**Kick-off: children's knee and hip motion machine with its own stand**

A rental firm supplies hospitals and families with continuous passive motion (CPM) machines. Its adult machines don't fit children after knee or hip surgery. It wants a children's machine that lies on the bed, bends knee and hip together, and travels on a wheeled stand. Units go out in vans, get dropped on door sills, and are wiped with disinfectant between patients. We plan 200 a year.

**The child**
- Leg mass up to 8 kg. Knee axis to sole 340 to 440 mm; thigh length varies by 100 mm too.
- Knee from straight to at least 95°, with a full cycle in 2 minutes or less at the fastest setting.
- In active exercise the child pushes on the sole with up to 160 N, and the machine must feel it.
- The child can stop it at any time. It gives way to a spasm, and holds the leg if power fails.

**The machine**
- 230 V mains, 60 W, IEC 60601-1.
- Parked: at most 1,100 mm long and 370 mm wide.
- At most 15 kg, since one nurse lifts it; 20 kg with the stand.
- Bedding and fingers stay out of the drive. A spilt drink must not reach live parts.

**The stand**
- Carries the machine 500 to 700 mm above the floor.
- Takes 300 N from someone leaning anywhere on it, and stands on a 10° slope when loaded.

**Money and making**
- Works cost €1,900 with the stand; tooling €20,000 in all.
- We are a small tube, sheet-metal and machining shop. One welder does all the frames, and our deburring tumbler takes nothing longer than 250 mm.

# The design

## What the leg asks of the drive

The machine must lift an 8 kg leg and its cradle, slowly, many times a day. The hardest moment is the start from the parked pose, where the linkage is nearly flat. I estimate 550 N at the carriage there and 250 N at the start of normal work, both still to be tested. Too much force is as bad as too little, so the drive needs a cap as well as a rating.

## Where the drive goes

| Layout | At the brief's limits | Verdict |
|---|---|---|
| Motors at hip and knee | 8 kg at about 0.25 m is 20 N m at the hip, 13 times what a 1.5 N m gear motor gives, and a second drive at the knee | too dear |
| Electric cylinder under the leg | 498 mm of stroke makes it at least 2 × 498 + about 150 for motor and eyes = 1,146 mm when extended, as it is when parked at the longest thigh | over 1,100 mm |
| Screw and rail beside the leg | thigh knobs reach 151 mm each side; 2 × 151 + a 76 mm rail = 378 mm | over 370 mm |
| Screw in a central rail | rail and leg share the same width | chosen |

One carriage pushes a U-shaped tube that is rigid with the calf frame. The lower tubes, pivoted at the hip end, raise the calf. Two curved links swing the thigh frame after it. One motor thus bends both joints.

## Screw, motor and force cap

| Choice | Against it | For it |
|---|---|---|
| Trapezoidal screw | at 35% efficiency, 850 N needs 1.55 N m, more than the motor's 1.5; friction also hides a spasm from the current reading | cheap, self-locking |
| Ball screw 12 × 4, worm gear motor | dearer screw | 90% efficient; the worm holds the leg without power |

- **Thrust:** the bridge limits the motor to 0.6 N m near straight. 0.6 × 2π / 0.004 × 0.9 = 850 N. The sliders take about a fifth, which leaves 680 N for the leg.
- **Speed:** 150 rpm × 4 mm = 10 mm/s.
- **Bearings:** a matched pair of 708 angular contact bearings takes the thrust. A 608 floats at the hip end.
- **Blade:** the carriage reaches the pivot through a 3 mm blade. At its foot, 680 N × 51 mm = 35 N m over a 24 mm width gives about 125 MPa. 6061-T6 yields at about 275.
- **Tipping:** two acetal sliders, 94 mm long, run in the rail's grooves. The nut floats on shoulder screws and takes thrust only.

The motor lies crosswise behind the screw, which keeps the housing short. Silicone lips close the rail on both sides of the blade.

## Keeping the knee safe

- Comparators on the knee sensor lower the current cap as the knee bends, whatever the firmware does.
- A switch in the far knee bars extension beyond 10° past straight. A groove in the opposite hinge half works it.
- Rubber blocks on the lower tubes catch the knee at 24° past straight. The machine parks on them. With a leg in the slings that overstretches the knee, so before release the blocks must be made taller, to catch it just past the switch's 10°, and thicker, or the taller rubber folds under the drive's push. Their size has to be worked out, and the machine will park a little higher.
- The pendant's latching stop button opens the relay that feeds the motor.

## Fitting one machine to many legs

Thigh and calf each lengthen by 110 mm. The thigh carries the drive's force, so spring plungers drop 5 mm pins into holes 10 mm apart. The calf needs no steps: M6 knobs press on flats of 12.7 mm rods, whose ends act as stops. The sole lies 338 to 448 mm from the knee axis.

Cloth slings carry the leg. Rigid shells would need several sizes; slings close with hook-and-loop tape and come off for washing.

A 500 N load cell sits between foot plate and carrier. With 160 N at 30 mm above the ankle, the carrier sees 160 × 43 = 6.9 N m at its lower row of screws. Its 5 mm plate, less the countersinks, is stressed to about 91 MPa.

## A stand the machine can leave

The machine lies on two padded arms under two straps that peel open, so it lifts off without tools. All the stand's tubes are one stock section, 35 × 15 × 2, sawn square so that one welder can keep up. With 300 N on the machine's hip end and the castors swung outward, the crossbar is the weakest place: about 434 N × 274 mm = 119 N m over 0.81 cm³ is 147 MPa. If all the 42 N m of twist from a lean 140 mm off the middle passed through it too, that would make about 153, against 235. The posts stand 237 mm apart for this; at 137 mm the 147 would be 174.

The same lean, 522 mm from the stand's middle, sets the distance between the feet. At 505 mm, with the castors swung inward to 227 mm, the stand would tip: 300 N × (522 − 227) mm = 89 N m, against 176 N of weight × 227 mm = 40 N m. So the feet stand 750 mm apart, and the castors swing in to 350 mm at most: 300 N × (522 − 350) mm = 52 N m, against 176 N × 350 mm = 62 N m.

The stand's end stops rise only 6 mm above the pads, so a jolt at a door sill could throw a loose machine off. The lean at the hip end would also tip it over its arm: 300 N × 284 mm = 85 N m, against 118 N × 238 mm = 28 N m. A webbing strap just inside each arm therefore runs under the upper beam, round both side tubes and back along itself on hook-and-loop tape; at the drive's end it lies just in front of the housing. There it has to hold 57 N m / 424 mm = about 135 N. It rises at 25°, so each half pulls with about 160 N, of which each lap of 30 × 50 mm takes about 80. Whether the tape still holds that after months of disinfectant is to be tested.

## Pieces and how they are made

| Pieces | Material | Process | What it asks of the shape |
|---|---|---|---|
| Stand, base tubes | S235 | sawn, bumpers bent, welded, powder coated | square ends, vents |
| Chassis, front wall | S235 | laser | over 250 mm, so edges are broken on the mill |
| Cover | ABS V0 | vacuum formed, trimmed | 4° draft, one wall |
| Tray | ABS V0 | routed | flat, pockets from both faces |
| Rail and cover strips | 6063-T6 | extruded, powder coated | constant section |
| Carriage, bearing blocks, junctions | 6061-T6 | milled | straight bores |
| Cradle tubes, rods, links | stainless 304 | bent, turned or laser cut | no paint to wear |
| Knee halves, collars, ankle blocks | acetal | milled | thick walls, pinned tubes |
| Pivot bushes | brass | turned | clamped by the pivot screw |
| Strap clips, 1,600 a year | PA6 | injection moulded | draft, snap mouth |
| Pendant shells, sensor cover | PA12 | powder printed | no tool |
| Pads under the machine | EPDM | pressed | ribs |

An injection mould for the cover would eat the tooling budget alone, so the cover is formed. The rail weighs about 1.0 kg in aluminium; the same section in steel would weigh 2.8 kg.

## Bought parts, cords and wiring

Bought: ball screw, gear motor, bearings, castors, load cell, Hall angle sensor, touch display, plungers and a potted medical supply of 24 V, 2.5 A. The sockets for pendant and cradle have 5 and 7 pins, so their plugs cannot be swapped. The cradle's coiled cord hangs behind the rail and plugs in under the U-tube, where a clip takes its pull. The lead then runs inside the tube. The hip limit switch's wires have their own duct, clear of the carriage.

## Assembly and service

Weld and coat both frames. Build the screw drive in its rail on the bench, set the limit switches from below, then screw the rail to the base. Fit motor and electrics, then tray and cover. Build the cradle separately and hang it on three pivots. Set the machine on its stand and close the two straps. In service, the motor slides back 10 mm out of its coupling. The brass bushes are oiled.

## Check against the brief

| Target | Verdict |
|---|---|
| 8 kg leg | to be tested; 680 N against an estimated 550 N |
| Knee to sole 340–440 mm; thigh range 100 mm | met: 338–448 mm; 110 mm |
| Knee straight to 95° | met by the frame: 106° at the shortest thigh, 114° at the longest; to be tested with a leg at the short settings |
| Cycle in 2 minutes | met: 2 × 498 / 10 = 100 s |
| 160 N push, felt | to be tested; the calf clamps hold by friction |
| Stop, spasm, power failure | stop button and self-locking worm fitted; spasm reversal to be tested |
| 230 V, 60 W | met: motor 24 W, pendant 2.4 W, logic about 3 W |
| IEC 60601-1 | to be tested |
| 1,100 × 370 mm parked | met: about 955 × 329 mm |
| 15 kg; 20 kg with stand | estimated 12 and 17.9 kg; to be weighed |
| Fingers, bedding, spills | lips, sealed inlet, drains; to be tested |
| Height 500–700 mm | met: pads at 593 mm |
| 300 N lean | met by the stand: 52 N m against 62 at the machine's hip end, and about 153 MPa at the weakest tube; the straps' hold on the machine is to be tested |
| 10° slope | to be tested; tips at about 14° by estimate |
| Vans, door sills, disinfectant | to be tested: drops on the castors with the machine strapped on, and repeated wiping of the ABS cover and the oiled pivots |
| €1,900; €20,000 tooling | not costed; parts, labour and tools have to be priced before release; served by one motor, stock tube and a formed cover |

Trade-offs I accept:
- At short thigh settings the thigh frame lags behind the leg past about 75° of flexion, and its bow comes near the thigh. The controller therefore ends the stroke by the leg's own angle. The bow's gap to the thigh at 95° is not known yet: it has to be worked out before release, and the bow reshaped if it touches.
- There is no slip clutch; the force cap is electrical.
- The pivots have no seals.
- Both sides must be set to the same length by hand.
What I don't accept: the knee blocks miss their purpose as long as they catch the knee only at 24° past straight. The taller, thicker blocks are due before release, and the model doesn't have them yet.

design.py (build123d, millimetres) builds the pieces and their assembly, and ends with product, the parts list, where each made piece names the folder of its shop programs. Its other words: bodies: what moves as one, the first standing still; joins: how the copies of a body hold; joints: a tree, each at 0 in the pose drawn; stops: copies that meet at the end of a range; loops: pins that close a linkage; couples: gears, screws, belts and cables; followers: pushed along until they touch; cables: drawn only; order: each copy with the way it comes from, and how far; show: about six seconds of the product at work; bends: pressed aside as the other moves; carries: the load of its use; yearly: how many are made in a year; spec: the ratings, loads, sizes and flows of such a product; drives: what moves each axis; tools: tool points with their payload; unit: two parts of one bought reducer or screw. Part 1 of 5:

FILE: design.py
"""Children's knee and hip motion machine on its trolley.

One gear motor and a ball screw move a carriage along the central rail. The carriage pushes the calf frame,
the lower tubes raise it, and two curved links swing the thigh frame after it, so that knee and hip bend together.
"""
import functools
import math

from build123d import *


def polar(length, angle):
    return Vector(length * math.cos(math.radians(angle)), length * math.sin(math.radians(angle)))


def heading(v):
    return math.degrees(math.atan2(v.Y, v.X))


def sin(angle):
    return math.sin(math.radians(angle))


def cos(angle):
    return math.cos(math.radians(angle))


def tan(angle):
    return math.tan(math.radians(angle))


# ---- Holes and fits
CLEAR = {2: 2.4, 3: 3.4, 4: 4.5, 5: 5.3, 6: 6.4}  # clearance holes by thread
SINK = {3: 6.72, 4: 8.96}  # countersinks for ISO 10642
WASHER = {2: (5, 2.2, 0.3), 4: (9, 4.3, 0.8)}  # ISO 7089: outside, bore and thickness
CLINCH_HOLE, LINK_INSERT_HOLE = 8.65, 6.4  # for M6 clinch nuts and M5 heat-set inserts
PIN_D, PIN_L, DRIVE_PIN_D = 3, 22, 4  # spring pins ISO 8752; the thicker ones carry the drive's force
PRESS = 0.1  # by which a tube is tight in its acetal socket; a pin, screw or stud locks each one
BOND = 0.1  # by which a tube is loose in the aluminium junction, for retaining compound
BLEND = 3  # radius between a fitting's barrel and its sockets and bosses
LEAD_IN, TUBE_LEAD_IN = 0.4, 0.5
EDGE_BREAK = 0.3  # on the outlines of chassis and front wall, by which the machine is lifted

# ---- Trolley, measured from the floor
FLAT_W, FLAT_H, FLAT_WALL, FLAT_R = 35, 15, 2, 3  # its flat tube
FOOT_LENGTH, FOOT_SPAN, POST_SPAN = 354, 750, 237  # the feet stand so far apart that a lean on the machine's end doesn't tip it
CASTOR_H, CASTOR_WHEEL, CASTOR_TRAIL, CASTOR_Y, CASTOR_SWING = 76, 50, 25, 158, -75
CASTOR_BUSH_D, CASTOR_BUSH_L, CASTOR_FLANGE_D, CASTOR_FLANGE_T = 12, 9, 26, 3
POST_LENGTH, ARM_LENGTH, ARM_SPAN = 475, 282, 477
POST_GROOVE_D, POST_GROOVE = 10, 0.8  # the round groove down each post's inner face, and its depth
VENT_D, BEAM_VENTS = 4, (-POST_SPAN / 2, 0, POST_SPAN / 2)
TUBE_INSERT_T, TUBE_INSERT_PITCH, TUBE_INSERT_SUNK = 10, 22, 3.5  # sunk to leave room for the bead
ARM_END_T, ARM_END_H, ARM_PAD_W, ARM_PAD_H = 5, 30, 29, 9
TROLLEY_STRAP_X, TROLLEY_STRAP_W, TROLLEY_STRAP_LAP = 186, 30, 50  # the straps that hold the machine down, just inside the arms
FOOT_Z = CASTOR_H + CASTOR_FLANGE_T + FLAT_H / 2
ARM_Z = FOOT_Z + FLAT_H + POST_LENGTH

# ---- Base frame: x along the rail, z from the side tubes' axis
LEAN = 1.8  # rail and side tubes lie on one arm of the trolley and the housing's pad on the other
BASE_D, BASE_WALL, PLUG_HEAD = 25, 1.5, 3
SIDE_Y, SIDE_START, SIDE_END = 92, -422, 226
BAR_Y = 118  # the plane of the cradle's bars and of the hip sleeves
SLEEVE_Z, SLEEVE_START, SLEEVE_LENGTH = -9, -484, 133
BRIDGE_X, BRIDGE_W, BRIDGE_FLANGE_Y, THIN_SHEET, THICK_SHEET = -384, 72, 103, 2, 3
BRIDGE_SET = 3  # the end block's screws stand in slots, which take up so much of the welded frame's length either way
GUSSET_W, GUSSET_L = 14, 68  # joins each hip sleeve to its side tube
FRONT_X = 206  # where the housing begins
FRONT_TOP, SOCKET_Y, SOCKET_Z, SOCKET_HOLE = 14, (-127, 60), 0, 12.2  # hole for a GX12 panel socket
DRAIN_Y, DRAIN = 58, (12, 3)  # slots at the housing's low end
CORNER_X, CORNER_Y = 318, 52  # centre of the housing's round corners
BUMPER_Y, BUMPER_TURN, BUMPER_END = 152, 80, 28
SEAL_D, SEAL_Y, SEAL_Z, SEAL_END = 3.5, 145.3, 12.1, 14  # sponge cord between bumper and cover, squeezed by a third
CHASSIS_HALF, CHASSIS_TOP = 153, -BASE_D / 2
CHASSIS_UNDER = CHASSIS_TOP - THICK_SHEET
INLET_X, BAY_X, INLET_HALF, INLET_WING, INLET_TOP = 388, 392, 42, 24, 28
WING_STEP_X, WING_COPE, INLET_GATE = 405, 0.7, (385, 36, 24.5)  # the inlet plate laps the cover's opening on every side
INLET_Y, INLET_Z, INLET_CUT, FUSE_Y, FUSE_Z, FUSE_HOLE = -9.5, 6, (47.5, 27.5), 26, -2, 12.7  # cut-out for a switched IEC 60320 C14 inlet
INLET_FLANGE, GASKET_T, GASKET_SET = (51.5, 31), 1.5, 1  # the inlet's sponge gasket, free and squeezed
TRAY_T, TRAY_HALF, TRAY_CORNER, TRAY_EDGE, TRAY_WELL, TRAY_SINK = 8, 140, 70, 1, 10, 3.5
TRAY_X = FRONT_X + 5  # clear of the front wall's weld
TRAY_SCREWS = [(x, side * y) for x, y in ((222, 60), (370, 78)) for side in (-1, 1)]
PAD_T, PAD_RIB_H, PAD_RIB_W, PAD_PITCH, PAD_HALF = 4, 2, 5, 8, 139

# ---- Cover
COVER_FOOT, COVER_TOP, COVER_WALL, COVER_HALF, COVER_DRAFT, COVER_SHOULDER = 13, 82, 2.5, 147, 4, 14
NOSE_X, NOSE_END, NOSE_SLOPE, NOSE_R = 364, 438, 42, 45
SCOOP_CENTRE, SCOOP_R, SCOOP_FLOOR, SCOOP_SLOPE, SCOOP_BLEND = 42, 202, 28, 56, 35
HUMP_TOP, HUMP_HALF, HUMP_SLOPE, HUMP_R = 36, 36, 25, 25  # the rise over the rail
FACET_X, FACET_SLOPE, FACET_WIDE, FACET_NARROW, FACET_LENGTH = 352, 47, 90, 22, 76
NOTCH_X, NOTCH_HALF, CREASE, COVER_EDGE = 393, 35, 7, 4
RECESS_X, RECESS_Y, RECESS_FLOOR, RECESS_D, RECESS_SLOPE = 333, 121, 74, 13, 28
SLIT_W, SLIT_END = 6, 243
PILLAR_L, COVER_BAR_W, COVER_BAR_T, COVER_SHEET, COVER_TRIM = 80, 14, 4, 4, 7

# ---- Rail
RAIL_START, RAIL_END, RAIL_HALF, RAIL_WALL = -366, 252, 35.5, 2.5
GROOVE_Y, GROOVE_LOW, GROOVE_HIGH, RIB_T = 24, -3, 8, 2  # the sliders' grooves
PORT_Y, PORT_Z, PORT_D, PORT_SLIT = 29.5, -7.7, 3.4, 1.7  # screw ports
ROOF_Z, ROOF_SLOPE, LEDGE_Y, LEDGE_T = 27, 12, 19, 4.5
STRIP_T, STRIP_INNER, STRIP_SKIRT, LIP_T, LIP_INNER, LIP_OUTER = 2, 10, 10, 1, 1.2, 33
STRIP_LENGTH, STRIP_SCREWS, STRIP_PITCH, STRIP_SCREW_Y = 588, 5, 104, 23
STRIP_X = RAIL_START + STRIP_LENGTH / 2
STRIP_HOLES = [(k - (STRIP_SCREWS - 1) / 2) * STRIP_PITCH for k in range(STRIP_SCREWS)]

# ---- Drive
SCREW_Z, SCREW_D, SCREW_LEAD, JOURNAL_D, DRIVE_END_D = 6, 12, 4, 8, 6
BEARING_D, BEARING_W = 22, 7  # 608 and 708
THRUST_SEAT = 13.7  # less than the two thrust bearings at their narrowest, so that the retainer always clamps them
FLOAT_SEAT, FLOAT_RELIEF = 10, 12  # the 608 has 2.5 to spare in its seat, for the lengths of rail and screw
HIP_BUFFER_PITCH = 23  # so that the end block's buffers pass over the 608
KEY_H, KEY_PLAY = 2, 0.2  # the keys that centre both bearing blocks in the rail's grooves
END_BLOCK_T, THRUST_BLOCK_T, THRUST_BLOCK_TOP, BLOCK_SCREW_Y, RETAINER_PITCH = 14, 16, 24, 20, 22
WIRE_WAY = (28.5, 14, 6)  # y, z and diameter of the way for the limit switches' leads
DUCT_W, DUCT_WALL, DUCT_INSET = 6, 1, 20  # the duct for the hip switch's leads, and how far it ends short of each end of the rail
DUCT_START, DUCT_END = RAIL_START + DUCT_INSET, RAIL_END - DUCT_INSET
DUCT_Y, DUCT_Z = RAIL_HALF - RAIL_WALL - DUCT_W / 2, GROOVE_HIGH + RIB_T + DUCT_W / 2
NUT_D, NUT_L, NUT_FLANGE_D, NUT_FLANGE_T, NUT_FLATS, NUT_PCD, NUT_ANGLES = 24, 30, 40, 10, 30, 32, (0, 45, 135, 180, 225, 315)
NUT_BORE, NUT_WASHER, NUT_SHOULDER = 25, (7.5, 4.2, 1), 12  # the nut floats and rocks on two shoulder screws, and takes thrust only
CARRIAGE_START, CARRIAGE_END, CARRIAGE_HALF, CARRIAGE_LOW = -34, 18, 23, 15
CARRIAGE_STEP, CARRIAGE_NECK, CARRIAGE_HIGH = 7, 16, 16
BLADE_T, BLADE_REAR, BLADE_HUB_D = 3, 15, 19
SLIDER_L, SLIDER_X, SLIDER_PLAY, SLIDER_SEAT, SLIDER_SCREWS, SLIDER_THREAD, SLIDER_SINK, SLIDER_EDGE = 94, -14, 0.25, 21, (-7, 7), 7, 3.8, 0.6
TRIP_L, TRIP_T, TRIP_PROUD, TRIP_LOW, TRIP_R, RAMP_DEPTH, RAMP_ANGLE = 12, 2.7, 1.2, -9, 3, 3.4, 30  # the sliders' feet, which trip the limit switches in passing
HUB_D, HUB_L, JAW_H, JAW_GAP, SPIDER_PLAY = 24, 12, 8, 5, 0.2
MOTOR_X, MOTOR_SHAFT_D, MOTOR_SHAFT_L, GEARBOX = 316, 8, 16, (34, 48, 49)
MOTOR_SCREWS = [(side * 17, z) for z in (10, 28) for side in (-1, 1)]
MOUNT_STUD, MOUNT_D, MOUNT_H, BRACKET_HALF, BRACKET_FOOT, BRACKET_TOP = 10, 10, 10, 49, 38, 36
MOUNTS, MOTOR_SLIDE = [(MOTOR_X + x, side * 38) for x in (10, 28) for side in (-1, 1)], 10
SWITCH_CLICK, SWITCH_OVERTRAVEL = 14.8, 0.6  # a limit switch opens with its roller's crown this far from its holes, give or take 0.8, and is set to go on by 0.6
SWITCH_SLOT, SWITCH_SET, SWITCH_PLATE = 2.5, 1, (16, 6, 2)  # its screws go through slots across the rail into a tapped plate, and let it move 1.25 either way
SWITCH_X, SWITCH_SCREWS = (-354.5, 240), 9.5
SWITCH_Y = SWITCH_CLICK - SWITCH_OVERTRAVEL - (SLIDER_SEAT - TRIP_PROUD)
BUFFER_D, BUFFER_L, BUFFER_POST = 10, 8, 20  # two at each end; they can be squeezed by 5 before anything hard meets
SUPPLY_AT, SUPPLY_SIZE, SUPPLY_PITCH, SUPPLY_FOOT, SUPPLY_TERMINALS = (292.5, -84), (109, 52, 33.5), (100, 40), 3, (14, 20, 19.5)
CLIP_AT, CLIP_REACH, CLIP_D, CLIP_T = (368, -69), 10, 4, 1.2  # the clip of the mains wires
BOARD_AT, BOARD_SIZE, BOARD_PITCH, BOARD_T, BOARD_LIFT, STANDOFF_HOLE = (271, 89), (80, 92), (72, 84), 1.6, 7, 4.2
BOARD_CORNER, BOARD_HOLE, EARTH_AT = 2, 3.2, (372, -58)
HEADERS = {"supply": (0, -39), "hip switch": (15, -40), "housing switch": (26, -40), "motor": (33, 2), "encoder": (34, 22), "pendant": (-14, 39), "cradle": (-34, -2)}  # on the board
STROKE, EXTENSION = 395, 103  # the carriage's travel to each side of the drawn pose

# ---- Linkage, in the side view: pivots and lengths
HIP, KNEE = Vector(-500, SLEEVE_Z), Vector(-340, 73)
CALF_ANGLE, THIGH_ANGLE, FORK_ANGLE, FOOT_ANGLE = 17, -7, -30, 4
THIGH_LENGTH, CALF_LENGTH, JUNCTION_AT, FORK_LENGTH = 165, 295, 200, 258
LUG_AT, LUG_DROP, LOWER_Z = 88, 22, 35
SETTING = 110  # by which thigh and calf can be lengthened
TUBE_D, TUBE_WALL, ROD_D, ROD_FLAT, ROD_BORE = 16, 1.5, 12.7, 4.85, 12.9
PIVOT_D, PIVOT_PLAY, BUSH_BORE, FORK_GAP, CLEVIS_GAP, EYE_PLAY = 8, 0.06, 5.1, 13.3, 7.3, 0.3
FORK_NOSE, FORK_BODY, FORK_SPIGOT, FORK_SLOT, FORK_FLATS, FLATS_END = 9, 16, 30, 12, 22, 7
FORK_PINS = (9, 21)  # from the sleeve's mouth
ROD_TAIL, ROD_BEND, ROD_END = 8, 26, -308
KINK_X, KINK_R = -298, 24
CLEVIS_NOSE, CLEVIS_BODY, CLEVIS_SPIGOT, CLEVIS_SLOT, CLEVIS_FLATS = 8, 28, 8, 19, 14
FITTING_D, BOSS_D, KNOB_BOSS, LINK_BOSS, CALF_STUD, THUMB_SCREW_L = 22, 14, 16.5, 15, 14, 10
PLUNGER_D, PLUNGER_PITCH, PLUNGER_THREAD, PLUNGER_HEX, PLUNGER_PIN, PLUNGER_TRAVEL, PLUNGER_BOSS = 8, 0.75, 12, 3, 5, 5, 17.2  # each thigh knob is a spring index plunger
INDEX_D, INDEX_PITCH = 5.1, 10  # holes in the hip rods for the plungers' pins
CLAMP_X, CLAMP_FRONT, CLAMP_REAR, CLAMP_SEAT, LINK_FOOT_X = -441, 14, 53, 8, -400
LINK_T, LINK_W, LINK_BOW, LINK_FLANGE, LINK_PLAY = 4, 19, 19, 1, 0.4
THIGH_END_BACK, THIGH_END_NOSE, THIGH_END_SEAT, THIGH_END_PIN = 26, 13, 7, 17
BOW_D, BOW_WALL, BOW_DEPTH, BOW_R, BOW_RISE, BOW_LEG, BOW_TURN = 10, 1.5, 62, 25, 11, 25, 50
KNEE_D, KNEE_T, KNEE_GAP, KNEE_SOCKET_D, KNEE_SOCKET_L, KNEE_SEAT, KNEE_PIN = 42, 19, 0.25, 23, 48, 26, 38
KNEE_WELL_D, KNEE_WEB, KNEE_CAP_T, KNEE_SCREW_R, AXLE_D, AXLE_HEAD_T, DOWEL_R = 23, 8, 3, 15.5, 10, 2.5, 8.3
DOWEL_L, DOWEL_HOLE, DOWEL_DEPTH = 12, 2.95, 6  # solid dowels, pressed to the floor of blind holes
WAVE_D, WAVE_BORE, WAVE_T, WAVE_H, SHIM_T = 16, 10.2, 0.2, 0.8, 0.2  # a wave washer between two shims holds each knee's halves against axle head and circlip
AXLE_BORE = 3.97  # reamed, tight on the sensor's knurled shaft of 4
KNEE_CAP_EDGE, KNEE_CAP_PILOT, KNEE_THREAD = 1.2, 0.8, 10
KNEE_STOP_W, KNEE_STOP_T = 14, 8  # rubber block on each lower tube, on which the knee lies as drawn
CAM_R, CAM_DEPTH, CAM_SLOPE, CAM_START, CAM_END = 14, 2.4, 30, 87, 225  # V-groove in the knee; its end opens the knee switch 10 degrees past straight
KNEE_SWITCH_D, KNEE_SWITCH_PITCH, KNEE_SWITCH_L, KNEE_SWITCH_Z, SWITCH_POCKET_D = 5, 0.5, 14, 0.75, 11  # the switch is set on its thread, and locked by a nut
CAM_LIFT = 2  # by which the knee's face presses the switch in: 0.8 to open it, and 1.2 more, of its 2.8
COLLAR_START, COLLAR_L, COLLAR_PINS, LUG_R = 98, 28, (7, 21), 8
JUNCTION_BACK, JUNCTION_L, JUNCTION_D, JUNCTION_KNOB, JUNCTION_SEAT, BRANCH_SEAT, BRANCH_PIN = 6, 62, 23, 45, 55, 35, 50
U_LENGTH, U_BEND, U_LUG_R, U_CABLE_D, U_CABLE_IN, U_CABLE_OUT = 239, 55, 8.5, 6, 25, 74
CORD_SOCKET_D, CORD_SOCKET_PITCH, CORD_SOCKET_L, CORD_NUT_T = 8, 0.5, 11, 2  # the thread of an M8 sensor socket, and its lock nut
CORD_BOSS_W, CORD_BOSS_H = 13, 15  # its welded boss, which reaches so far from the tube's axis
CORD_TAB_Y, CORD_TAB_W, CORD_CLIP_D = 55, 12, 3.2  # a welded tab, on which a clip grips the coiled cord before its plug
TIE_AT, TIE_W, TIE_T, LEAD_D = 186, 2.5, 1, 3  # the cable tie that holds the knee's lead to the far calf tube
HOOK_Y, HOOK_DROP = -16, 13  # the hook for the pendant's cord
CALF_ROD_START, ANKLE_SEAT, ANKLE_SOCKET_L, ANKLE_SOCKET_D, ANKLE_PIN = 108, 6, 30, 20, 22
ANKLE_D, ANKLE_IN, ANKLE_OUT, ANKLE_BORE, FRICTION_T = 26, 20, 20, 6.2, 1
ROSETTE_T, ROSETTE_STUD_D, ROSETTE_STUD_L, ROSETTE_STUDS = 3, 4, 6, [polar(9, 45 + 90 * k) for k in range(4)]  # toothed discs that lock the ankle
CALF_PIVOT = KNEE + polar(LUG_AT, CALF_ANGLE) + polar(LUG_DROP, CALF_ANGLE - 90)
JUNCTION = KNEE + polar(JUNCTION_AT, CALF_ANGLE)
CARRIAGE_PIVOT = JUNCTION + polar(FORK_LENGTH, CALF_ANGLE + FORK_ANGLE)
ANKLE = KNEE + polar(CALF_LENGTH, CALF_ANGLE)
THIGH_END = KNEE - polar(THIGH_LENGTH, THIGH_ANGLE)
LINK_FOOT, KINK = Vector(LINK_FOOT_X, LOWER_Z), Vector(KINK_X, LOWER_Z)
LINK_SPAN, KINK_ANGLE = (LINK_FOOT - THIGH_END).length, heading(CALF_PIVOT - KINK)

# ---- Foot unit: u along the shin from the ankle, w up the sole
STIRRUP_U, STIRRUP_H, STIRRUP_TAIL, STIRRUP_FACETS, STIRRUP_R = 76.3, 36, 14, (26, 20), 8
TONGUE_TOP, TONGUE_HALF, TONGUE_R, SLOT_LOW, SLOT_HIGH, LEVER_W = 65, 34, 17, 6, 54, 20
SOLE_U, PLATE_T, PLATE_HALF, PLATE_HEEL, PLATE_TOE, HEEL_R, PLATE_EDGE = 43, 12, 51, -48, 187, 38, 3
PLATE_SEAM, PLATE_STEP = 6, 0.8  # the step round the plate's edge
CUP_H, CUP_WALL, CUP_FULL, CUP_END = 24, 7, 2, 28
BACKING_LOW, BACKING_TOP, BACKING_DIP, TAB_Y = -24, 137, 9, 54
TOE_STRAP_W, TOE_STRAP_AT, HEEL_STRAP_W, HEEL_STRAP_TILT, TOE_SLOT_U, HEEL_SLOT_U, STRAP_SLOT = 50, 97, 25, 45, 46, 35, 4
TOE_STRAP_REACH, HEEL_STRAP_REACH, WEB_T = 38, 40, 1.5
PLATE_SCREWS, PLATE_PILOT, SOLE_SINK = [(116, 0), (-8, -22), (-8, 22)], (2.8, 9), 4
CELL_T, CELL_LOW, CELL_HIGH, CELL_W, CELL_PAD, CELL_PITCH, CELL_INSET = 9, 8, 102, 24, 34, 12, 5
CELL_RELIEF, CELL_STOP, CELL_SLEEVE_D = 1, 0.5, 7  # the cell's gaps to backing plate and carrier; the second is its overload stop
CARRIER_W, CARRIER_T, CARRIER_THIN, CARRIER_STEP, CARRIER_NECK = 36, 8, 5, 62, 90  # it squeezes its friction washer by a fifth, and is thinner and narrower under the cover
SENSOR_AT, SENSOR_COVER, SENSOR_WALL, SENSOR_SCREW = 85, (44, 42, 16.4), 1.8, (13, 16.5)
BACKING_U = SOLE_U + PLATE_T
CELL_U = BACKING_U + THIN_SHEET
CARRIER_U = CELL_U + CELL_T
CELL_MIDDLE, CARRIER_TOP = (CELL_LOW + CELL_HIGH) / 2, CELL_HIGH

# ---- Slings: sag of the straps under the bars, their slope and their radius
SLING_T, SLING_STRAP_W, SLING_FLARE = 3, 30, 5
SEAM_W, SEAM_DEPTH, SEAMS = 1, 0.25, (8, 32)  # stitched lines, from the edges; the first goes round the ends too
LAP_L, LAP_GAP, LOOP_BACK, LOOP_BEND, KEEPER_L, KEEPER_T = 45, 0.2, 60, 4, 4, 1.5  # each strap's end closes on it with hook-and-loop tape
THIGH_SAG, CALF_SAG = (48, 50, 62), (22, 25, 90)
THIGH_SLING, CALF_SLING = (48, 152), (8, 168)
THIGH_EDGES, CALF_EDGES = (6, -22), (-21, 10)  # how far the near and far edge reach past the bars
CALF_CORNERS = ((20, 20), (52, 31))  # clipped off the near and far corner at the knee, across and along
THIGH_STRAPS, CALF_STRAPS = (74, 119), (68, 149)
STRAP_CLIP_D, STRAP_CLIP_L, STRAP_CLIP_GAP, STRAP_CLIP_MOUTH, STRAP_CLIP_DRAFT = 23, 39, 31, 15, 1  # the clips that keep the straps in place on the bars
EAR_W, EAR_REACH, CALF_CLIP_LEAN = 10, 16, 25  # the calf clips' ears lean towards the far side

# ---- Pendant
PENDANT, PENDANT_CORNER, PENDANT_EDGES, PENDANT_WALL, PENDANT_SPLIT = (152, 90, 30), 15, (6, 9), 2.5, 14
PENDANT_AT, PENDANT_TILT = (-395, 4, 51.2), 5.6
PENDANT_BROW, PENDANT_SLOPE, BROW_R = 46, 15, 30  # its top falls towards the cord
STOP_Z, STOP_HOLE, STOP_TONGUE, STOP_TRAVEL, STOP_HEADER = 13.5, 12.2, (22, 21), 1.5, (-35, -12)  # the stop button, in the end that faces the child
SCREEN, SCREEN_X, DISPLAY = (96, 56), -13, (105.5, 67, 4.5)  # a 4.3 inch module
DISPLAY_HEADER, BUZZER_AT, SOUND_HOLE = (-33, 0), (-22, -15), 2.5
PENDANT_SCREWS, PENDANT_BOARD, PENDANT_BOARD_PITCH, PENDANT_BOARD_Z = (108, 76), (84, 52), (76, 44), 10

LOW, HIGH = (Align.CENTER, Align.CENTER, Align.MIN), (Align.CENTER, Align.CENTER, Align.MAX)
LEFT = (Align.MIN, Align.CENTER)
CUT = Mode.SUBTRACT


def rod(d, start, end, mode=Mode.ADD):
    """A cylinder from point to point, in the part that is being built."""
    way = Vector(end) - Vector(start)
    with Locations(Plane(start, z_dir=way)):
        Cylinder(d / 2, way.length, align=LOW, mode=mode)


def bore(d, start, end):
    rod(d, start, end, CUT)


def seat(d, mouth, bottom):
    """A bore with a lead-in at its mouth."""
    bore(d, mouth, bottom)
    with Locations(Plane(mouth, z_dir=Vector(bottom) - Vector(mouth))):
        Cone(d / 2 + LEAD_IN, d / 2, LEAD_IN, align=LOW, mode=CUT)


def grid(centre, pitch):
    return [(centre[0] + i * pitch[0] / 2, centre[1] + j * pitch[1] / 2) for i in (-1, 1) for j in (-1, 1)]


def trace(run, aside=0):
    """The edges of a run of straights and (radius, angle) bends that starts at the origin along x, or of a line beside it."""
    at, way, edges = Vector(0, 0), 0, []
    for step in run:
        if isinstance(step, tuple):
            radius, turn = math.copysign(step[0], step[1]), step[1]
            centre = at + polar(radius, way + 90)
            edges.append(Edge.make_three_point_arc(*(centre + polar(radius - aside, way - 90 + turn * k) for k in (0, 0.5, 1))))
            way += turn
            at = centre + polar(radius, way - 90)
        else:
            start = at + polar(aside, way + 90)
            edges.append(Edge.make_line(start, start + polar(step, way)))
            at += polar(step, way)
    return edges


def strip(run, thickness, mirrored=True):
    """The section of a bent sheet or strap about its run; mirrored gives it the same run towards -x."""
    a, b = trace(run, thickness / 2), trace(run, -thickness / 2)
    with BuildSketch(mode=Mode.PRIVATE) as section:
        add(Face(Wire([*a, *b, Edge.make_line(a[0] @ 0, b[0] @ 0), Edge.make_line(a[-1] @ 1, b[-1] @ 1)])))
        if mirrored:
            mirror(about=Plane.YZ)
    return section.sketch


def bent(run, d, wall=0):
    """Tube or rod bent along a run."""
    with BuildPart(mode=Mode.PRIVATE) as part:
        with BuildSketch(Plane.YZ):
            Circle(d / 2)
            if wall:
                Circle(d / 2 - wall, mode=CUT)
        sweep(path=Wire(trace(run)))
    return part.part


def turned(outline):
    """A solid of revolution about z from (radius, z) points."""
    with BuildPart(mode=Mode.PRIVATE) as part:
        with BuildSketch(Plane.XZ):
            Polygon(*outline, align=None)
        revolve(axis=Axis.Z)
    return part.part


def ends(part, axis):
    """The edges of a part's first and last face along an axis."""
    faces = part.faces().filter_by(GeomType.PLANE).filter_by(axis).sort_by(axis)
    return faces[0].edges() + faces[-1].edges()


# ================================================================ Trolley

def flat_tube(length):
    """The trolley's tube along x, lying flat."""
    with BuildPart(mode=Mode.PRIVATE) as tube:
        with BuildSketch(Plane.YZ):
            RectangleRounded(FLAT_W, FLAT_H, FLAT_R)
            RectangleRounded(FLAT_W - 2 * FLAT_WALL, FLAT_H - 2 * FLAT_WALL, FLAT_R - FLAT_WALL, mode=CUT)
        extrude(amount=length / 2, both=True)
    return tube.part


def make_trolley_foot():
    with BuildPart() as foot:
        add(flat_tube(FOOT_LENGTH))
        for x in (-CASTOR_Y, CASTOR_Y):
            bore(CASTOR_BUSH_D + 0.2, (x, 0, 0), (x, 0, -FLAT_H))
    return foot.part


def make_trolley_crossbar():
    with BuildPart() as bar:
        add(flat_tube(FOOT_SPAN - FLAT_W))
        bore(VENT_D, (0, 0, 0), (0, 0, -FLAT_H))  # vent for welding
    return bar.part


def make_trolley_post():
    with BuildPart() as post:
        add(flat_tube(POST_LENGTH))
        z = FLAT_H / 2 + POST_GROOVE_D / 2 - POST_GROOVE
        bore(POST_GROOVE_D, (-POST_LENGTH, 0, z), (POST_LENGTH, 0, z))
    return post.part


def make_trolley_beam():
    with BuildPart() as beam:
        add(flat_tube(ARM_SPAN - FLAT_W))
        for x in BEAM_VENTS:  # for welding
            bore(VENT_D, (x, 0, 0), (x, 0, -FLAT_H))
    return beam.part


def make_trolley_arm():
    with BuildPart() as arm:
        add(flat_tube(ARM_LENGTH))
    return arm.part


def make_tube_insert():
    """Welded into the ends of the arms to take their screws."""
    with BuildPart() as insert:
        with BuildSketch():
            RectangleRounded(FLAT_W - 2 * FLAT_WALL - 0.3, FLAT_H - 2 * FLAT_WALL - 0.3, 1.5)
        extrude(amount=TUBE_INSERT_T)
        with GridLocations(TUBE_INSERT_PITCH, 0, 2, 1):
            Hole(2)
    return insert.part


def make_castor_bush():
    with BuildPart() as bush:
        Cylinder(CASTOR_FLANGE_D / 2, CASTOR_FLANGE_T, align=HIGH)
        Cylinder(CASTOR_BUSH_D / 2, CASTOR_BUSH_L, align=LOW)
        chamfer(ends(bush, Axis.Z), LEAD_IN)
        Hole(4)  # M8 for the castor's stem
    return bush.part


def make_arm_end():
    """Stands above the arm and keeps the machine from sliding off."""
    with BuildPart() as end:
        with BuildSketch() as outline:
            with BuildLine():
                half, low, top = FLAT_W / 2, -FLAT_H / 2, ARM_END_H - FLAT_H / 2
                Polyline((-half, top - 10), (-half, low), (half, low), (half, top - 10))
                ThreePointArc((half, top - 10), (0, top), (-half, top - 10))
            make_face()
            fillet(outline.vertices(), 3)
        extrude(amount=ARM_END_T)
        with GridLocations(TUBE_INSERT_PITCH, 0, 2, 1):
            Hole(CLEAR[4] / 2)
    return end.part


def arm_pad_section():
    with BuildSketch(mode=Mode.PRIVATE) as section:
        Trapezoid(ARM_PAD_W, ARM_PAD_H, 75, align=(Align.CENTER, Align.MIN))
        fillet(section.vertices().group_by(Axis.Y)[-1], 6)
    return section.sketch


def make_arm_pad():
    with BuildPart() as pad:
        extrude(Plane.YZ * arm_pad_section(), amount=ARM_LENGTH / 2, both=True)
    return pad.part


def strap_drop(x):
    """From the side tubes' axis down to the strap under the beam, which the machine's lean sets askew to them."""
    return (MACHINE.position.Z - ARM_Z + FLAT_H / 2 + x * sin(LEAN)) / cos(LEAN) + TROLLEY_STRAP_W / 2 * tan(LEAN)


def trolley_strap(x):
    """Under the beam, up to both side tubes, round them, and back along itself on hook-and-loop tape."""
    corner, loop = FLAT_R + WEB_T / 2, (BASE_D + WEB_T) / 2
    rise = Vector(SIDE_Y - FLAT_W / 2 + FLAT_R, strap_drop(x) - FLAT_R)  # from the beam's round corner to the tube's axis
    dip = math.degrees(math.asin((loop - corner) / rise.length))
    slant = (loop * (1 + cos(LOOP_BACK)) - LOOP_BEND * (1 - cos(LOOP_BACK)) - PLY) / sin(LOOP_BACK)
    run = [FLAT_W / 2 - FLAT_R, (corner, heading(rise) - dip), rise.length * cos(dip), (loop, 180 + LOOP_BACK), slant, (LOOP_BEND, -LOOP_BACK), TROLLEY_STRAP_LAP]
    with BuildPart(mode=Mode.PRIVATE) as strap:
        extrude(strip(run, WEB_T), amount=TROLLEY_STRAP_W / 2, both=True)
    return strap.part


def make_trolley_drive_strap():
    return trolley_strap(TROLLEY_STRAP_X)


def make_trolley_hip_strap():
    return trolley_strap(-TROLLEY_STRAP_X)


# ================================================================ Base frame and housing

BUMPER_RUN = [CORNER_X - FRONT_X, (BUMPER_Y - CORNER_Y, BUMPER_TURN), BUMPER_END]
BRIDGE_Z = SLEEVE_Z - BASE_D / 2 - THIN_SHEET / 2
SHEET_BEND = (1.5 * THIN_SHEET, 90)
BRIDGE_RUN = [BRIDGE_W / 2 - 2 * THIN_SHEET, SHEET_BEND, -BRIDGE_Z - SHEET_BEND[0]]
INLET_RUN = [INLET_HALF - SHEET_BEND[0], SHEET_BEND, INLET_WING]
BRACKET_Z = CHASSIS_TOP + MOUNT_H + THIN_SHEET / 2
BRACKET_RUN = [BRACKET_FOOT - THIN_SHEET, SHEET_BEND, BRACKET_TOP - BRACKET_Z - SHEET_BEND[0]]
THRUST_SCREWS = [(RAIL_END + THRUST_BLOCK_T / 2, side * BLOCK_SCREW_Y) for side in (-1, 1)]
END_SCREWS = [(RAIL_START - END_BLOCK_T / 2, side * BLOCK_SCREW_Y) for side in (-1, 1)]
PILLARS = [(RECESS_X, side * RECESS_Y) for side in (-1, 1)]
COVER_SCREWS = [PILLARS[0], (RECESS_X, 0), PILLARS[1]]
UNDER_CHASSIS = [*THRUST_SCREWS, *PILLARS, EARTH_AT]  # M4 screws that come from below
DRAINS = [(y, CHASSIS_TOP + DRAIN[1] / 2) for y in (-DRAIN_Y, DRAIN_Y)]
STANDOFFS = grid(BOARD_AT, BOARD_PITCH) + grid(SUPPLY_AT, SUPPLY_PITCH)
UNDER_RAIL = [(x + side * SWITCH_SCREWS / 2, SWITCH_Y) for x in SWITCH_X for side in (-1, 1)]
SEAL_RUN = [CORNER_X - FRONT_X - SEAL_D, (SEAL_Y - CORNER_Y, BUMPER_TURN), SEAL_END]


def round_tube(d, wall, length):
    with BuildPart(mode=Mode.PRIVATE) as tube:
        rod(d, (0, 0, 0), (length, 0, 0))
        bore(d - 2 * wall, (0, 0, 0), (length, 0, 0))
    return tube.part


def make_side_tube():
    with BuildPart() as tube:
        add(round_tube(BASE_D, BASE_WALL, SIDE_END - SIDE_START))
    return tube.part


def make_hip_sleeve():
    with BuildPart() as sleeve:
        add(round_tube(BASE_D, BASE_WALL, SLEEVE_LENGTH))
        with Locations(*[(x, 0, 0) for x in FORK_PINS]):
            Hole(DRIVE_PIN_D / 2)  # for the fork's pins
    return sleeve.part


def make_hip_gusset():
    """Welded flush between sleeve and side tube; with the bridge's ear it closes a box."""
    with BuildPart() as gusset:
        Box(GUSSET_L, GUSSET_W, THIN_SHEET, align=LOW)
    return gusset.part


def make_bumper():
    with BuildPart() as bumper:
        add(bent(BUMPER_RUN, BASE_D, BASE_WALL))
    return bumper.part


def make_hip_bridge():
    """A channel across the hip end: saddles for the side tubes, a seat for the rail, ears under the sleeves."""
    with BuildPart() as bridge:
        extrude(strip(BRIDGE_RUN, THIN_SHEET), amount=BRIDGE_FLANGE_Y, both=True)
        Box(2 * BRIDGE_RUN[0] - 2, THIN_SHEET, 2 * BAR_Y + 6)
        for z in (-SIDE_Y, SIDE_Y):
            bore(BASE_D, (-BRIDGE_W, -BRIDGE_Z, z), (BRIDGE_W, -BRIDGE_Z, z))
        with Locations((0, CHASSIS_TOP - BRIDGE_Z - 2.5, 0)):
            Box(2 * BRIDGE_W, BASE_D, 2 * RAIL_HALF + 7, align=(Align.CENTER, Align.MIN, Align.CENTER), mode=CUT)
        with BuildSketch(Plane.XZ):
            with Locations(*[(x - BRIDGE_X, y) for x, y in END_SCREWS]):
                SlotCenterToCenter(2 * BRIDGE_SET, CLEAR[4])
        extrude(amount=THIN_SHEET, both=True, mode=CUT)
    return bridge.part


def housing_plan(half, front=FRONT_X, notch=None, corner=None):
    """The housing seen from above, at a half width; notch is the x at which the inlet's bay begins."""
    with BuildSketch(mode=Mode.PRIVATE) as plan:
        with Locations((front, 0)):
            Rectangle(CORNER_X + half - CORNER_Y - front, 2 * half, align=LEFT)
        fillet(plan.vertices().group_by(Axis.X)[-1], corner or half - CORNER_Y)
        if notch:
            with Locations((notch, 0)):
                RectangleRounded(half, 2 * INLET_HALF - 2 * THIN_SHEET, 6, align=LEFT, mode=CUT)
    return plan.sketch


def make_chassis():
    """Carries drive, supply and board"""
    with BuildPart() as chassis:
        extrude(housing_plan(CHASSIS_HALF, notch=BAY_X), amount=THICK_SHEET)
        for d, holes in ((CLEAR[4], UNDER_CHASSIS), (3, TRAY_SCREWS), (4, [CLIP_AT]), (STANDOFF_HOLE, STANDOFFS)):
            with Locations(*holes):
                Hole(d / 2)
        with BuildSketch():  # the motor slides back in these slots, out of its coupling
            with Locations(*[(x + MOTOR_SLIDE / 2, y) for x, y in MOUNTS]):
                SlotCenterToCenter(MOTOR_SLIDE, CLEAR[4])
            with Locations(*UNDER_RAIL[2:]):  # room for the limit switch's screws, wherever it is set
                SlotCenterToCenter(2 * SWITCH_SET, WASHER[2][0] + 1, rotation=90)
        extrude(amount=THICK_SHEET, mode=CUT)
    return chassis.part


def make_front_wall():
    with BuildPart() as wall:
        with BuildSketch() as outline:
            low = CHASSIS_UNDER - TRAY_T
            with Locations((0, low)):
                RectangleRounded(2 * (BUMPER_Y - BASE_D / 2) - 0.6, FRONT_TOP + 3 - low, 4, align=(Align.CENTER, Align.MIN))
            with Locations((0, CHASSIS_TOP - 0.2)):
                Rectangle(2 * RAIL_HALF + 7, 2 * BASE_D, align=(Align.CENTER, Align.MIN), mode=CUT)
            with GridLocations(2 * SIDE_Y, 0, 2, 1):
                Circle(BASE_D / 2 + 0.15, mode=CUT)
            with Locations(*[(y, SOCKET_Z) for y in SOCKET_Y]):
                Circle(SOCKET_HOLE / 2, mode=CUT)
            with Locations(*DRAINS):
                SlotOverall(*DRAIN, mode=CUT)
        extrude(amount=THIN_SHEET)
    return wall.part


def make_inlet_plate():
    """Back and sides of the inlet's bay; its wings rise inside the cover and reach the bumpers."""
    origin, bumper_tip = INLET_X - THIN_SHEET / 2, FRONT_X + (trace(BUMPER_RUN)[-1] @ 1).X
    with BuildPart() as plate:
        extrude(strip(INLET_RUN, THIN_SHEET), amount=INLET_TOP - CHASSIS_TOP, dir=(0, 0, 1))
        with BuildSketch(Plane.YZ):
            with Locations((WING_STEP_X - origin, -2 * CHASSIS_TOP)):
                Rectangle(INLET_WING, INLET_TOP, align=(Align.MIN, Align.MIN))
            with Locations((bumper_tip - origin, -CHASSIS_TOP)):
                Circle(BASE_D / 2 + WING_COPE)
        extrude(amount=BAR_Y, both=True, mode=CUT)
        with BuildSketch(Plane.XZ):
            with Locations((-INLET_Y, INLET_Z - CHASSIS_TOP)):
                RectangleRounded(*INLET_CUT, 1)
            with Locations((-FUSE_Y, FUSE_Z - CHASSIS_TOP)):
                Circle(FUSE_HOLE / 2)
        extrude(amount=THIN_SHEET, both=True, mode=CUT)
    return plate.part


def make_tray():
    """Closes the housing from below and hides the screw heads."""
    with BuildPart() as tray:
        extrude(housing_plan(TRAY_HALF, TRAY_X, BAY_X, TRAY_CORNER), amount=TRAY_T)
        chamfer(tray.faces().sort_by(Axis.Z)[0].edges(), TRAY_EDGE)
        with Locations(*[(x, y, TRAY_T) for x, y in (*UNDER_CHASSIS, CLIP_AT)]):
            Cylinder(TRAY_WELL / 2, TRAY_SINK, align=HIGH, mode=CUT)
        with Locations(*TRAY_SCREWS):
            Cylinder(TRAY_WELL / 2, TRAY_SINK, align=LOW, mode=CUT)
            Hole(CLEAR[3] / 2)
        with Locations(*MOUNTS):  # for the nuts of the rubber mounts
            Hole(TRAY_WELL / 2)
    return tray.part


def ribbed(outline, start, length, holes, play=0):
    """A rubber pad under z = 0 with ribs across it and holes for the screws that it would cover; play draws the holes out along x."""
    with BuildPart(mode=Mode.PRIVATE) as pad:
        extrude(outline, amount=-PAD_T)
        count = round(length / PAD_PITCH) - 1
        with BuildSketch(Plane.XZ):
            with Locations(*[(start + (k + 1) * PAD_PITCH, -PAD_T) for k in range(count)]):
                Trapezoid(PAD_PITCH - PAD_RIB_W + 1, PAD_RIB_H, 70, align=(Align.CENTER, Align.MIN))
        extrude(amount=CHASSIS_HALF, both=True, mode=CUT)
        with BuildSketch():
            with Locations(*holes):
                SlotOverall(TRAY_WELL + 2 * play, TRAY_WELL) if play else Circle(TRAY_WELL / 2)
        extrude(amount=-PAD_T, mode=CUT)
    return pad.part


def make_housing_pad():
    with BuildPart() as pad:
        start = TRAY_X + TRAY_EDGE
        add(ribbed(housing_plan(PAD_HALF, start, BAY_X, TRAY_CORNER), start, CORNER_X + PAD_HALF - CORNER_Y - start, TRAY_SCREWS))
    return pad.part


def make_hip_pad():
    with BuildSketch() as outline:
        RectangleRounded(2 * BRIDGE_RUN[0], 2 * BAR_Y + 4, 2)
    with BuildPart() as pad:
        add(ribbed(outline.sketch, -BRIDGE_RUN[0], 2 * BRIDGE_RUN[0], [(x - BRIDGE_X, y) for x, y in END_SCREWS], BRIDGE_SET))
    return pad.part


def scoop():
    """The hollow in the cover that clears the U-tube, with a rise over the rail."""
    with BuildPart(mode=Mode.PRIVATE) as hollow:
        with BuildSketch(Plane.XZ.shift_origin((SCOOP_CENTRE, 0, SCOOP_FLOOR))) as bowl:
            Polygon((0, 0), (SCOOP_R, 0), (SCOOP_R + 60 / tan(SCOOP_SLOPE), 60), (0, 60), align=None)
            fillet(bowl.vertices().group_by(Axis.Y)[0].sort_by(Axis.X)[-1], SCOOP_BLEND)
        revolve(axis=Axis((SCOOP_CENTRE, 0, 0), (0, 0, 1)))
        with BuildSketch(Plane.YZ.offset(FRONT_X - 10)) as hump:
            foot = HUMP_HALF + 12 / tan(HUMP_SLOPE)
            Polygon((-foot, HUMP_TOP - 12), (foot, HUMP_TOP - 12), (HUMP_HALF, HUMP_TOP), (-HUMP_HALF, HUMP_TOP), align=None)
            fillet(hump.vertices().group_by(Axis.Y)[-1], HUMP_R)
        extrude(amount=80, mode=CUT)
    return hollow.part


def nose_panel():
    """The sunken panel in the cover's nose."""
    facet = Plane((FACET_X, 0, COVER_TOP), x_dir=(cos(FACET_SLOPE), 0, -sin(FACET_SLOPE)), z_dir=(sin(FACET_SLOPE), 0, cos(FACET_SLOPE)))
    with BuildPart(mode=Mode.PRIVATE) as hollow:
        with BuildSketch(facet) as panel:
            Polygon((-15, -FACET_WIDE), (FACET_LENGTH, -FACET_NARROW), (FACET_LENGTH, FACET_NARROW), (-15, FACET_WIDE), align=None)
            fillet(panel.vertices().group_by(Axis.X)[-1], 12)
        extrude(amount=30, taper=-40)
        fillet(hollow.faces().sort_by(Axis(facet.origin, facet.z_dir))[0].edges().sort_by(Axis.X)[1:], 8)
    return hollow.part


@functools.cache
def cover_body():
    """The cover's outside as a solid, down to under its trimmed edge."""
    with BuildPart(mode=Mode.PRIVATE) as body:
        extrude(Plane.XY.offset(COVER_FOOT - COVER_TRIM) * housing_plan(COVER_HALF), amount=COVER_TOP, taper=COVER_DRAFT)
        with BuildSketch(Plane.XZ) as side:  # flat top and falling nose
            Polygon((FRONT_X - 10, 0), (NOSE_END, 0), (NOSE_END, COVER_TOP - (NOSE_END - NOSE_X) * tan(NOSE_SLOPE)), (NOSE_X, COVER_TOP), (FRONT_X - 10, COVER_TOP), align=None)
            fillet(side.vertices().group_by(Axis.Y)[-1].sort_by(Axis.X)[-1], NOSE_R)
        extrude(amount=BUMPER_Y, both=True, mode=Mode.INTERSECT)
        fillet([e for e in body.edges() if e.bounding_box().min.Z > 2 * COVER_FOOT and (abs(e.center().Y) > 1 or e.center().X > NOTCH_X)], COVER_SHOULDER)
        add(scoop(), mode=CUT)
        fillet([e for e in body.edges(Select.NEW) if e.center().X > FRONT_X + 7 or e.center().Z > 55], CREASE)
        add(nose_panel(), mode=CUT)
        fillet(body.edges(Select.NEW), CREASE)
        for z in (0, 60):  # the bay for the mains inlet
            draft = z * tan(COVER_DRAFT)
            with BuildSketch(Plane.XY.offset(z)):
                with Locations((NOTCH_X - draft, 0)):
                    RectangleRounded(60, 2 * (NOTCH_HALF + draft), 6 + draft, align=LEFT)
        loft(mode=CUT)
        fillet([e for e in body.edges(Select.NEW) if e.bounding_box().max.Z > COVER_FOOT], COVER_EDGE)
        fillet([e for e in body.faces().sort_by(Axis.X)[0].edges() if e.bounding_box().max.Z > COVER_FOOT], COVER_EDGE)
        with Locations(*[(x, y, RECESS_FLOOR) for x, y in COVER_SCREWS]):
            Cone(RECESS_D / 2, RECESS_D / 2 + 12 * tan(RECESS_SLOPE), 12, align=LOW, mode=CUT)
        fillet(body.edges(Select.NEW), COVER_EDGE - 1)
    return body.part


# The cover's openings for rail and inlet: middle along x, half width and height
GATES, GATE_L, GATE_R = [(FRONT_X + 2, RAIL_HALF + 4, ROOF_Z + 3), INLET_GATE], 24, 5


def make_cover():
    with BuildPart() as cover:
        add(cover_body())
        offset(amount=-COVER_WALL, openings=cover.faces().sort_by(Axis.Z)[0])
        split(bisect_by=Plane.XY.offset(COVER_FOOT))
        for x, half, top in GATES:
            with BuildSketch():
                with Locations((x, 0)):
                    RectangleRounded(GATE_L, 2 * half, GATE_R)
            extrude(amount=top, mode=CUT)
        with BuildSketch():
            SlotCenterPoint((FRONT_X, 0), (SLIT_END - SLIT_W / 2, 0), SLIT_W)
        extrude(amount=COVER_TOP, mode=CUT)
        with Locations(*COVER_SCREWS):
            Hole(CLEAR[4] / 2)
    return cover.part


def make_cover_bar():
    """Lies on the two pillars and takes the cover's middle screw"""
    with BuildPart() as bar:
        with BuildSketch():
            SlotCenterToCenter(2 * RECESS_Y, COVER_BAR_W, rotation=90)
            with GridLocations(0, 2 * RECESS_Y, 1, 2):
                Circle(CLEAR[4] / 2, mode=CUT)
            Circle(2, mode=CUT)
        extrude(amount=COVER_BAR_T)
    return bar.part


# ================================================================ Rail and drive

def roof(y, lift=0):
    """The height of the rail's sloping ledge at y, or of a face that lies lift above it."""
    return ROOF_Z - abs(y) * tan(ROOF_SLOPE) + lift / cos(ROOF_SLOPE)


ROOF = Plane((0, 0, ROOF_Z), x_dir=(1, 0, 0), z_dir=(0, sin(ROOF_SLOPE), cos(ROOF_SLOPE))).location
ROOFS = [Pos(STRIP_X, 0, 0) * turn * ROOF for turn in (Rot(0, 0, 180), Rot(0, 0, 0))]
SKIRT_Y = RAIL_HALF + 0.4


def rail_section():
    inner, floor = RAIL_HALF - RAIL_WALL, CHASSIS_TOP + RAIL_WALL
    with BuildSketch(mode=Mode.PRIVATE) as section:
        Polygon((0, CHASSIS_TOP), (RAIL_HALF, CHASSIS_TOP), (RAIL_HALF, roof(RAIL_HALF)), (LEDGE_Y, roof(LEDGE_Y)), (LEDGE_Y, roof(LEDGE_Y, -LEDGE_T)),
                (GROOVE_Y + 2, roof(GROOVE_Y + 2, -LEDGE_T)), (inner, roof(GROOVE_Y + 2, -LEDGE_T)), (inner, GROOVE_HIGH + RIB_T), (GROOVE_Y, GROOVE_HIGH + RIB_T),
                (GROOVE_Y, GROOVE_HIGH), (inner, GROOVE_HIGH), (inner, GROOVE_LOW), (GROOVE_Y, GROOVE_LOW), (GROOVE_Y, floor), (0, floor), align=None)
        fillet([v for v in section.vertices() if v.X > 1 and abs(v.X - GROOVE_Y - 2) > 1], 0.4)
        with Locations((PORT_Y, PORT_Z)):
            Circle(PORT_D / 2, mode=CUT)
            Rectangle(PORT_SLIT, BASE_D, align=(Align.CENTER, Align.MAX), mode=CUT)
        mirror(about=Plane.YZ)
    return section.sketch

def make_rail():
    with BuildPart() as rail:
        extrude(Plane.YZ.offset(RAIL_START) * rail_section(), amount=RAIL_END - RAIL_START, dir=(1, 0, 0))
        with Locations(*[side * Pos(x, STRIP_SCREW_Y, 0) for side in ROOFS for x in STRIP_HOLES]):
            Cylinder(1.5, LEDGE_T + 0.5, align=HIGH, mode=CUT)
        with BuildSketch(Plane.XY.offset(CHASSIS_TOP)):  # for setting the limit switches
            with Locations(*UNDER_RAIL):
                SlotCenterToCenter(2 * SWITCH_SET, SWITCH_SLOT, rotation=90)
        extrude(amount=RAIL_WALL, mode=CUT)
    return rail.part


def make_lead_duct():
    """Bonded in the corner over the rail's far rib; it keeps the hip switch's leads out of the carriage's way"""
    with BuildPart() as duct:
        with BuildSketch():
            RectangleRounded(DUCT_W, DUCT_W, DUCT_WALL / 2)
            Rectangle(DUCT_W - 2 * DUCT_WALL, DUCT_W - 2 * DUCT_WALL, mode=CUT)
        extrude(amount=DUCT_END - DUCT_START)
    return duct.part


def make_switch_plate():
    """Lies on a limit switch and takes both its screws, so that the switch is set from under the rail"""
    with BuildPart() as plate:
        with BuildSketch():
            RectangleRounded(*SWITCH_PLATE[:2], 1)
        extrude(amount=SWITCH_PLATE[2])
        with GridLocations(SWITCH_SCREWS, 0, 2, 1):
            Hole(1)  # M2
    return plate.part


def strip_section():
    under, over, outer = LIP_T, LIP_T + STRIP_T, SKIRT_Y + STRIP_T
    with BuildSketch(mode=Mode.PRIVATE) as section:
        Polygon((STRIP_INNER, roof(STRIP_INNER, under)), (SKIRT_Y, roof(SKIRT_Y, under)), (SKIRT_Y, STRIP_SKIRT), (outer, STRIP_SKIRT),
                (outer, roof(outer, over)), (STRIP_INNER, roof(STRIP_INNER, over)), align=None)
        corners = section.vertices()
        fillet(corners.group_by(Axis.X)[-1].sort_by(Axis.Y)[-1], 2.5)
        fillet(section.vertices().group_by(Axis.X)[0] + section.vertices().group_by(Axis.Y)[0], 0.6)
    return section.sketch


def make_rail_strip():
    """Covers one side of the rail and clamps its lip."""
    with BuildPart() as cover:
        extrude(Plane.YZ * strip_section(), amount=STRIP_LENGTH / 2, both=True)
        with Locations(*[ROOF * Pos(x, STRIP_SCREW_Y, 0) for x in STRIP_HOLES]):
            Cylinder(CLEAR[3] / 2, 2 * STRIP_T, align=LOW, mode=CUT)
    return cover.part


def make_lip():
    with BuildPart() as lip:
        with BuildSketch():
            with Locations((0, LIP_INNER)):
                Rectangle(STRIP_LENGTH, LIP_OUTER - LIP_INNER, align=(Align.CENTER, Align.MIN))
            with Locations(*[(x, STRIP_SCREW_Y) for x in STRIP_HOLES]):
                Circle(CLEAR[3] / 2, mode=CUT)
        extrude(amount=LIP_T)
    return lip.part


END_BLOCK_LOW = BRIDGE_Z + THIN_SHEET / 2
BLOCK_THREAD, BUFFER_THREAD, NUT_THREAD = 9, 8, 9
RETAINER_SCREWS = grid((0, SCREW_Z), (RETAINER_PITCH, RETAINER_PITCH))
BUFFERS = RETAINER_SCREWS[1::2]  # in the thrust block their posts share the retainer's upper holes
HIP_BUFFERS = grid((0, SCREW_Z), (HIP_BUFFER_PITCH, HIP_BUFFER_PITCH))[1::2]


def rail_keys():
    """Stand on a bearing block and enter the sliders' grooves"""
    outer = RAIL_HALF - RAIL_WALL
    with BuildPart(mode=Mode.PRIVATE) as keys:
        with BuildSketch():
            with Locations(*[(side * (GROOVE_Y + outer) / 2, (GROOVE_LOW + GROOVE_HIGH) / 2) for side in (-1, 1)]):
                RectangleRounded(outer - GROOVE_Y - KEY_PLAY, GROOVE_HIGH - GROOVE_LOW - KEY_PLAY, 1.5)
        extrude(amount=KEY_H)
        chamfer(keys.edges().group_by(Axis.Z)[-1], LEAD_IN)
    return keys.part


def make_end_block():
    """Closes the rail's hip end and holds the floating bearing; z runs along the screw, from the rail's end."""
    with BuildPart() as block:
        with BuildSketch() as outline:
            half, over = SKIRT_Y + STRIP_T, LIP_T + STRIP_T
            Polygon((-half, END_BLOCK_LOW), (half, END_BLOCK_LOW), (half, roof(half, over)), (STRIP_INNER, roof(STRIP_INNER, over)),
                    (-STRIP_INNER, roof(STRIP_INNER, over)), (-half, roof(half, over)), align=None)
            fillet(outline.vertices(), 2.5)
        extrude(amount=-END_BLOCK_T)
        add(rail_keys())
        seat(BEARING_D, (0, SCREW_Z, 0), (0, SCREW_Z, -FLOAT_SEAT))  # H7 seat of a 608
        bore(BEARING_D - 4, (0, SCREW_Z, 0), (0, SCREW_Z, -FLOAT_RELIEF))
        for x, y in HIP_BUFFERS:
            bore(3, (x, y, 0), (x, y, -BUFFER_THREAD))
        for side in (-1, 1):
            bore(CLEAR[4], (side * PORT_Y, PORT_Z, 0), (side * PORT_Y, PORT_Z, -END_BLOCK_T))
            bore(4, (side * BLOCK_SCREW_Y, END_BLOCK_LOW, -END_BLOCK_T / 2), (side * BLOCK_SCREW_Y, END_BLOCK_LOW + BLOCK_THREAD + 3, -END_BLOCK_T / 2))
    return block.part


def make_thrust_block():
    """Holds the two bearings that take the screw's thrust"""
    with BuildPart() as block:
        with BuildSketch():
            with Locations((0, CHASSIS_TOP)):
                RectangleRounded(2 * RAIL_HALF, THRUST_BLOCK_TOP - CHASSIS_TOP, 2, align=(Align.CENTER, Align.MIN))
        extrude(amount=THRUST_BLOCK_T)
        add(rail_keys().mirror(Plane.XY))
        seat(BEARING_D, (0, SCREW_Z, THRUST_BLOCK_T), (0, SCREW_Z, THRUST_BLOCK_T - THRUST_SEAT))  # H7 seat of a pair of 708
        with Locations((0, SCREW_Z)):
            Hole(BEARING_D / 2 - 2)
        seat(WIRE_WAY[2], (*WIRE_WAY[:2], 0), (*WIRE_WAY[:2], THRUST_BLOCK_T))
        with Locations((-PORT_Y, PORT_Z), (PORT_Y, PORT_Z)):
            Hole(CLEAR[4] / 2)
        with Locations(*RETAINER_SCREWS):
            Hole(1.5)
        for x in (-BLOCK_SCREW_Y, BLOCK_SCREW_Y):
            bore(4, (x, CHASSIS_TOP, THRUST_BLOCK_T / 2), (x, CHASSIS_TOP + BLOCK_THREAD + 3, THRUST_BLOCK_T / 2))
    return block.part


def make_retainer():
    with BuildPart() as retainer:
        with BuildSketch():
            RectangleRounded(RETAINER_PITCH + 10, RETAINER_PITCH + 10, 4)
            Circle(BEARING_D / 2 - 2, mode=CUT)
            with GridLocations(RETAINER_PITCH, RETAINER_PITCH, 2, 2):
                Circle(CLEAR[3] / 2, mode=CUT)
        extrude(amount=THICK_SHEET)
    return retainer.part


BLADE_H = CARRIAGE_PIVOT.Y - SCREW_Z
SLIDER_Y = (GROOVE_LOW + GROOVE_HIGH) / 2 - SCREW_Z
SLIDER_W, SLIDER_H = RAIL_HALF - RAIL_WALL - SLIDER_SEAT - SLIDER_PLAY, GROOVE_HIGH - GROOVE_LOW - SLIDER_PLAY
NUT_HOLES = [polar(NUT_PCD / 2, a) for a in NUT_ANGLES]
NUT_SCREWS = NUT_HOLES[::3]  # level with the screw, so that the carriage can tip without tipping the nut


def make_carriage():
    """Nut housing, blade and pivot hub in one; x runs along the screw and y up."""
    length = CARRIAGE_END - CARRIAGE_START
    with BuildPart() as carriage:
        with Locations((CARRIAGE_START, -CARRIAGE_LOW, 0)):
            Box(length, CARRIAGE_LOW + CARRIAGE_STEP, 2 * CARRIAGE_HALF, align=(Align.MIN, Align.MIN, Align.CENTER))
            Box(length, CARRIAGE_LOW + CARRIAGE_HIGH, 2 * CARRIAGE_NECK, align=(Align.MIN, Align.MIN, Align.CENTER))
        with BuildSketch() as blade:
            r = BLADE_HUB_D / 2
            Polygon((-r, BLADE_H), (-r - 1, 0), (BLADE_REAR, 0), (r - 1, BLADE_H), align=None)
            with Locations((CARRIAGE_START, 0)):
                Rectangle(length, CARRIAGE_HIGH, align=(Align.MIN, Align.MIN))
            fillet([v for v in blade.vertices() if abs(v.Y - CARRIAGE_HIGH) < 0.1 and CARRIAGE_START < v.X < CARRIAGE_END], 4)
        extrude(amount=BLADE_T / 2, both=True)
        with Locations((0, BLADE_H, 0)):
            Cylinder(BLADE_HUB_D / 2, FORK_GAP - EYE_PLAY)
            Hole(PIVOT_D / 2)
        seat(NUT_BORE, (CARRIAGE_START, 0, 0), (CARRIAGE_START + NUT_L + 1, 0, 0))
        bore(SCREW_D + 2, (CARRIAGE_START, 0, 0), (CARRIAGE_END, 0, 0))
        for hole in NUT_SCREWS:
            bore(3, (CARRIAGE_START, hole.Y, hole.X), (CARRIAGE_START + NUT_THREAD, hole.Y, hole.X))
        for side in (-1, 1):  # the grooves take the blade's tipping moment off the sliders' screws
            with Locations((CARRIAGE_START, SLIDER_Y, side * CARRIAGE_HALF)):
                Box(length, SLIDER_H + 0.05, 2 * (CARRIAGE_HALF - SLIDER_SEAT), align=(Align.MIN, Align.CENTER, Align.CENTER), mode=CUT)
            for x in SLIDER_SCREWS:
                bore(3, (SLIDER_X + x, SLIDER_Y, side * SLIDER_SEAT), (SLIDER_X + x, SLIDER_Y, side * (SLIDER_SEAT - SLIDER_THREAD)))
    return carriage.part
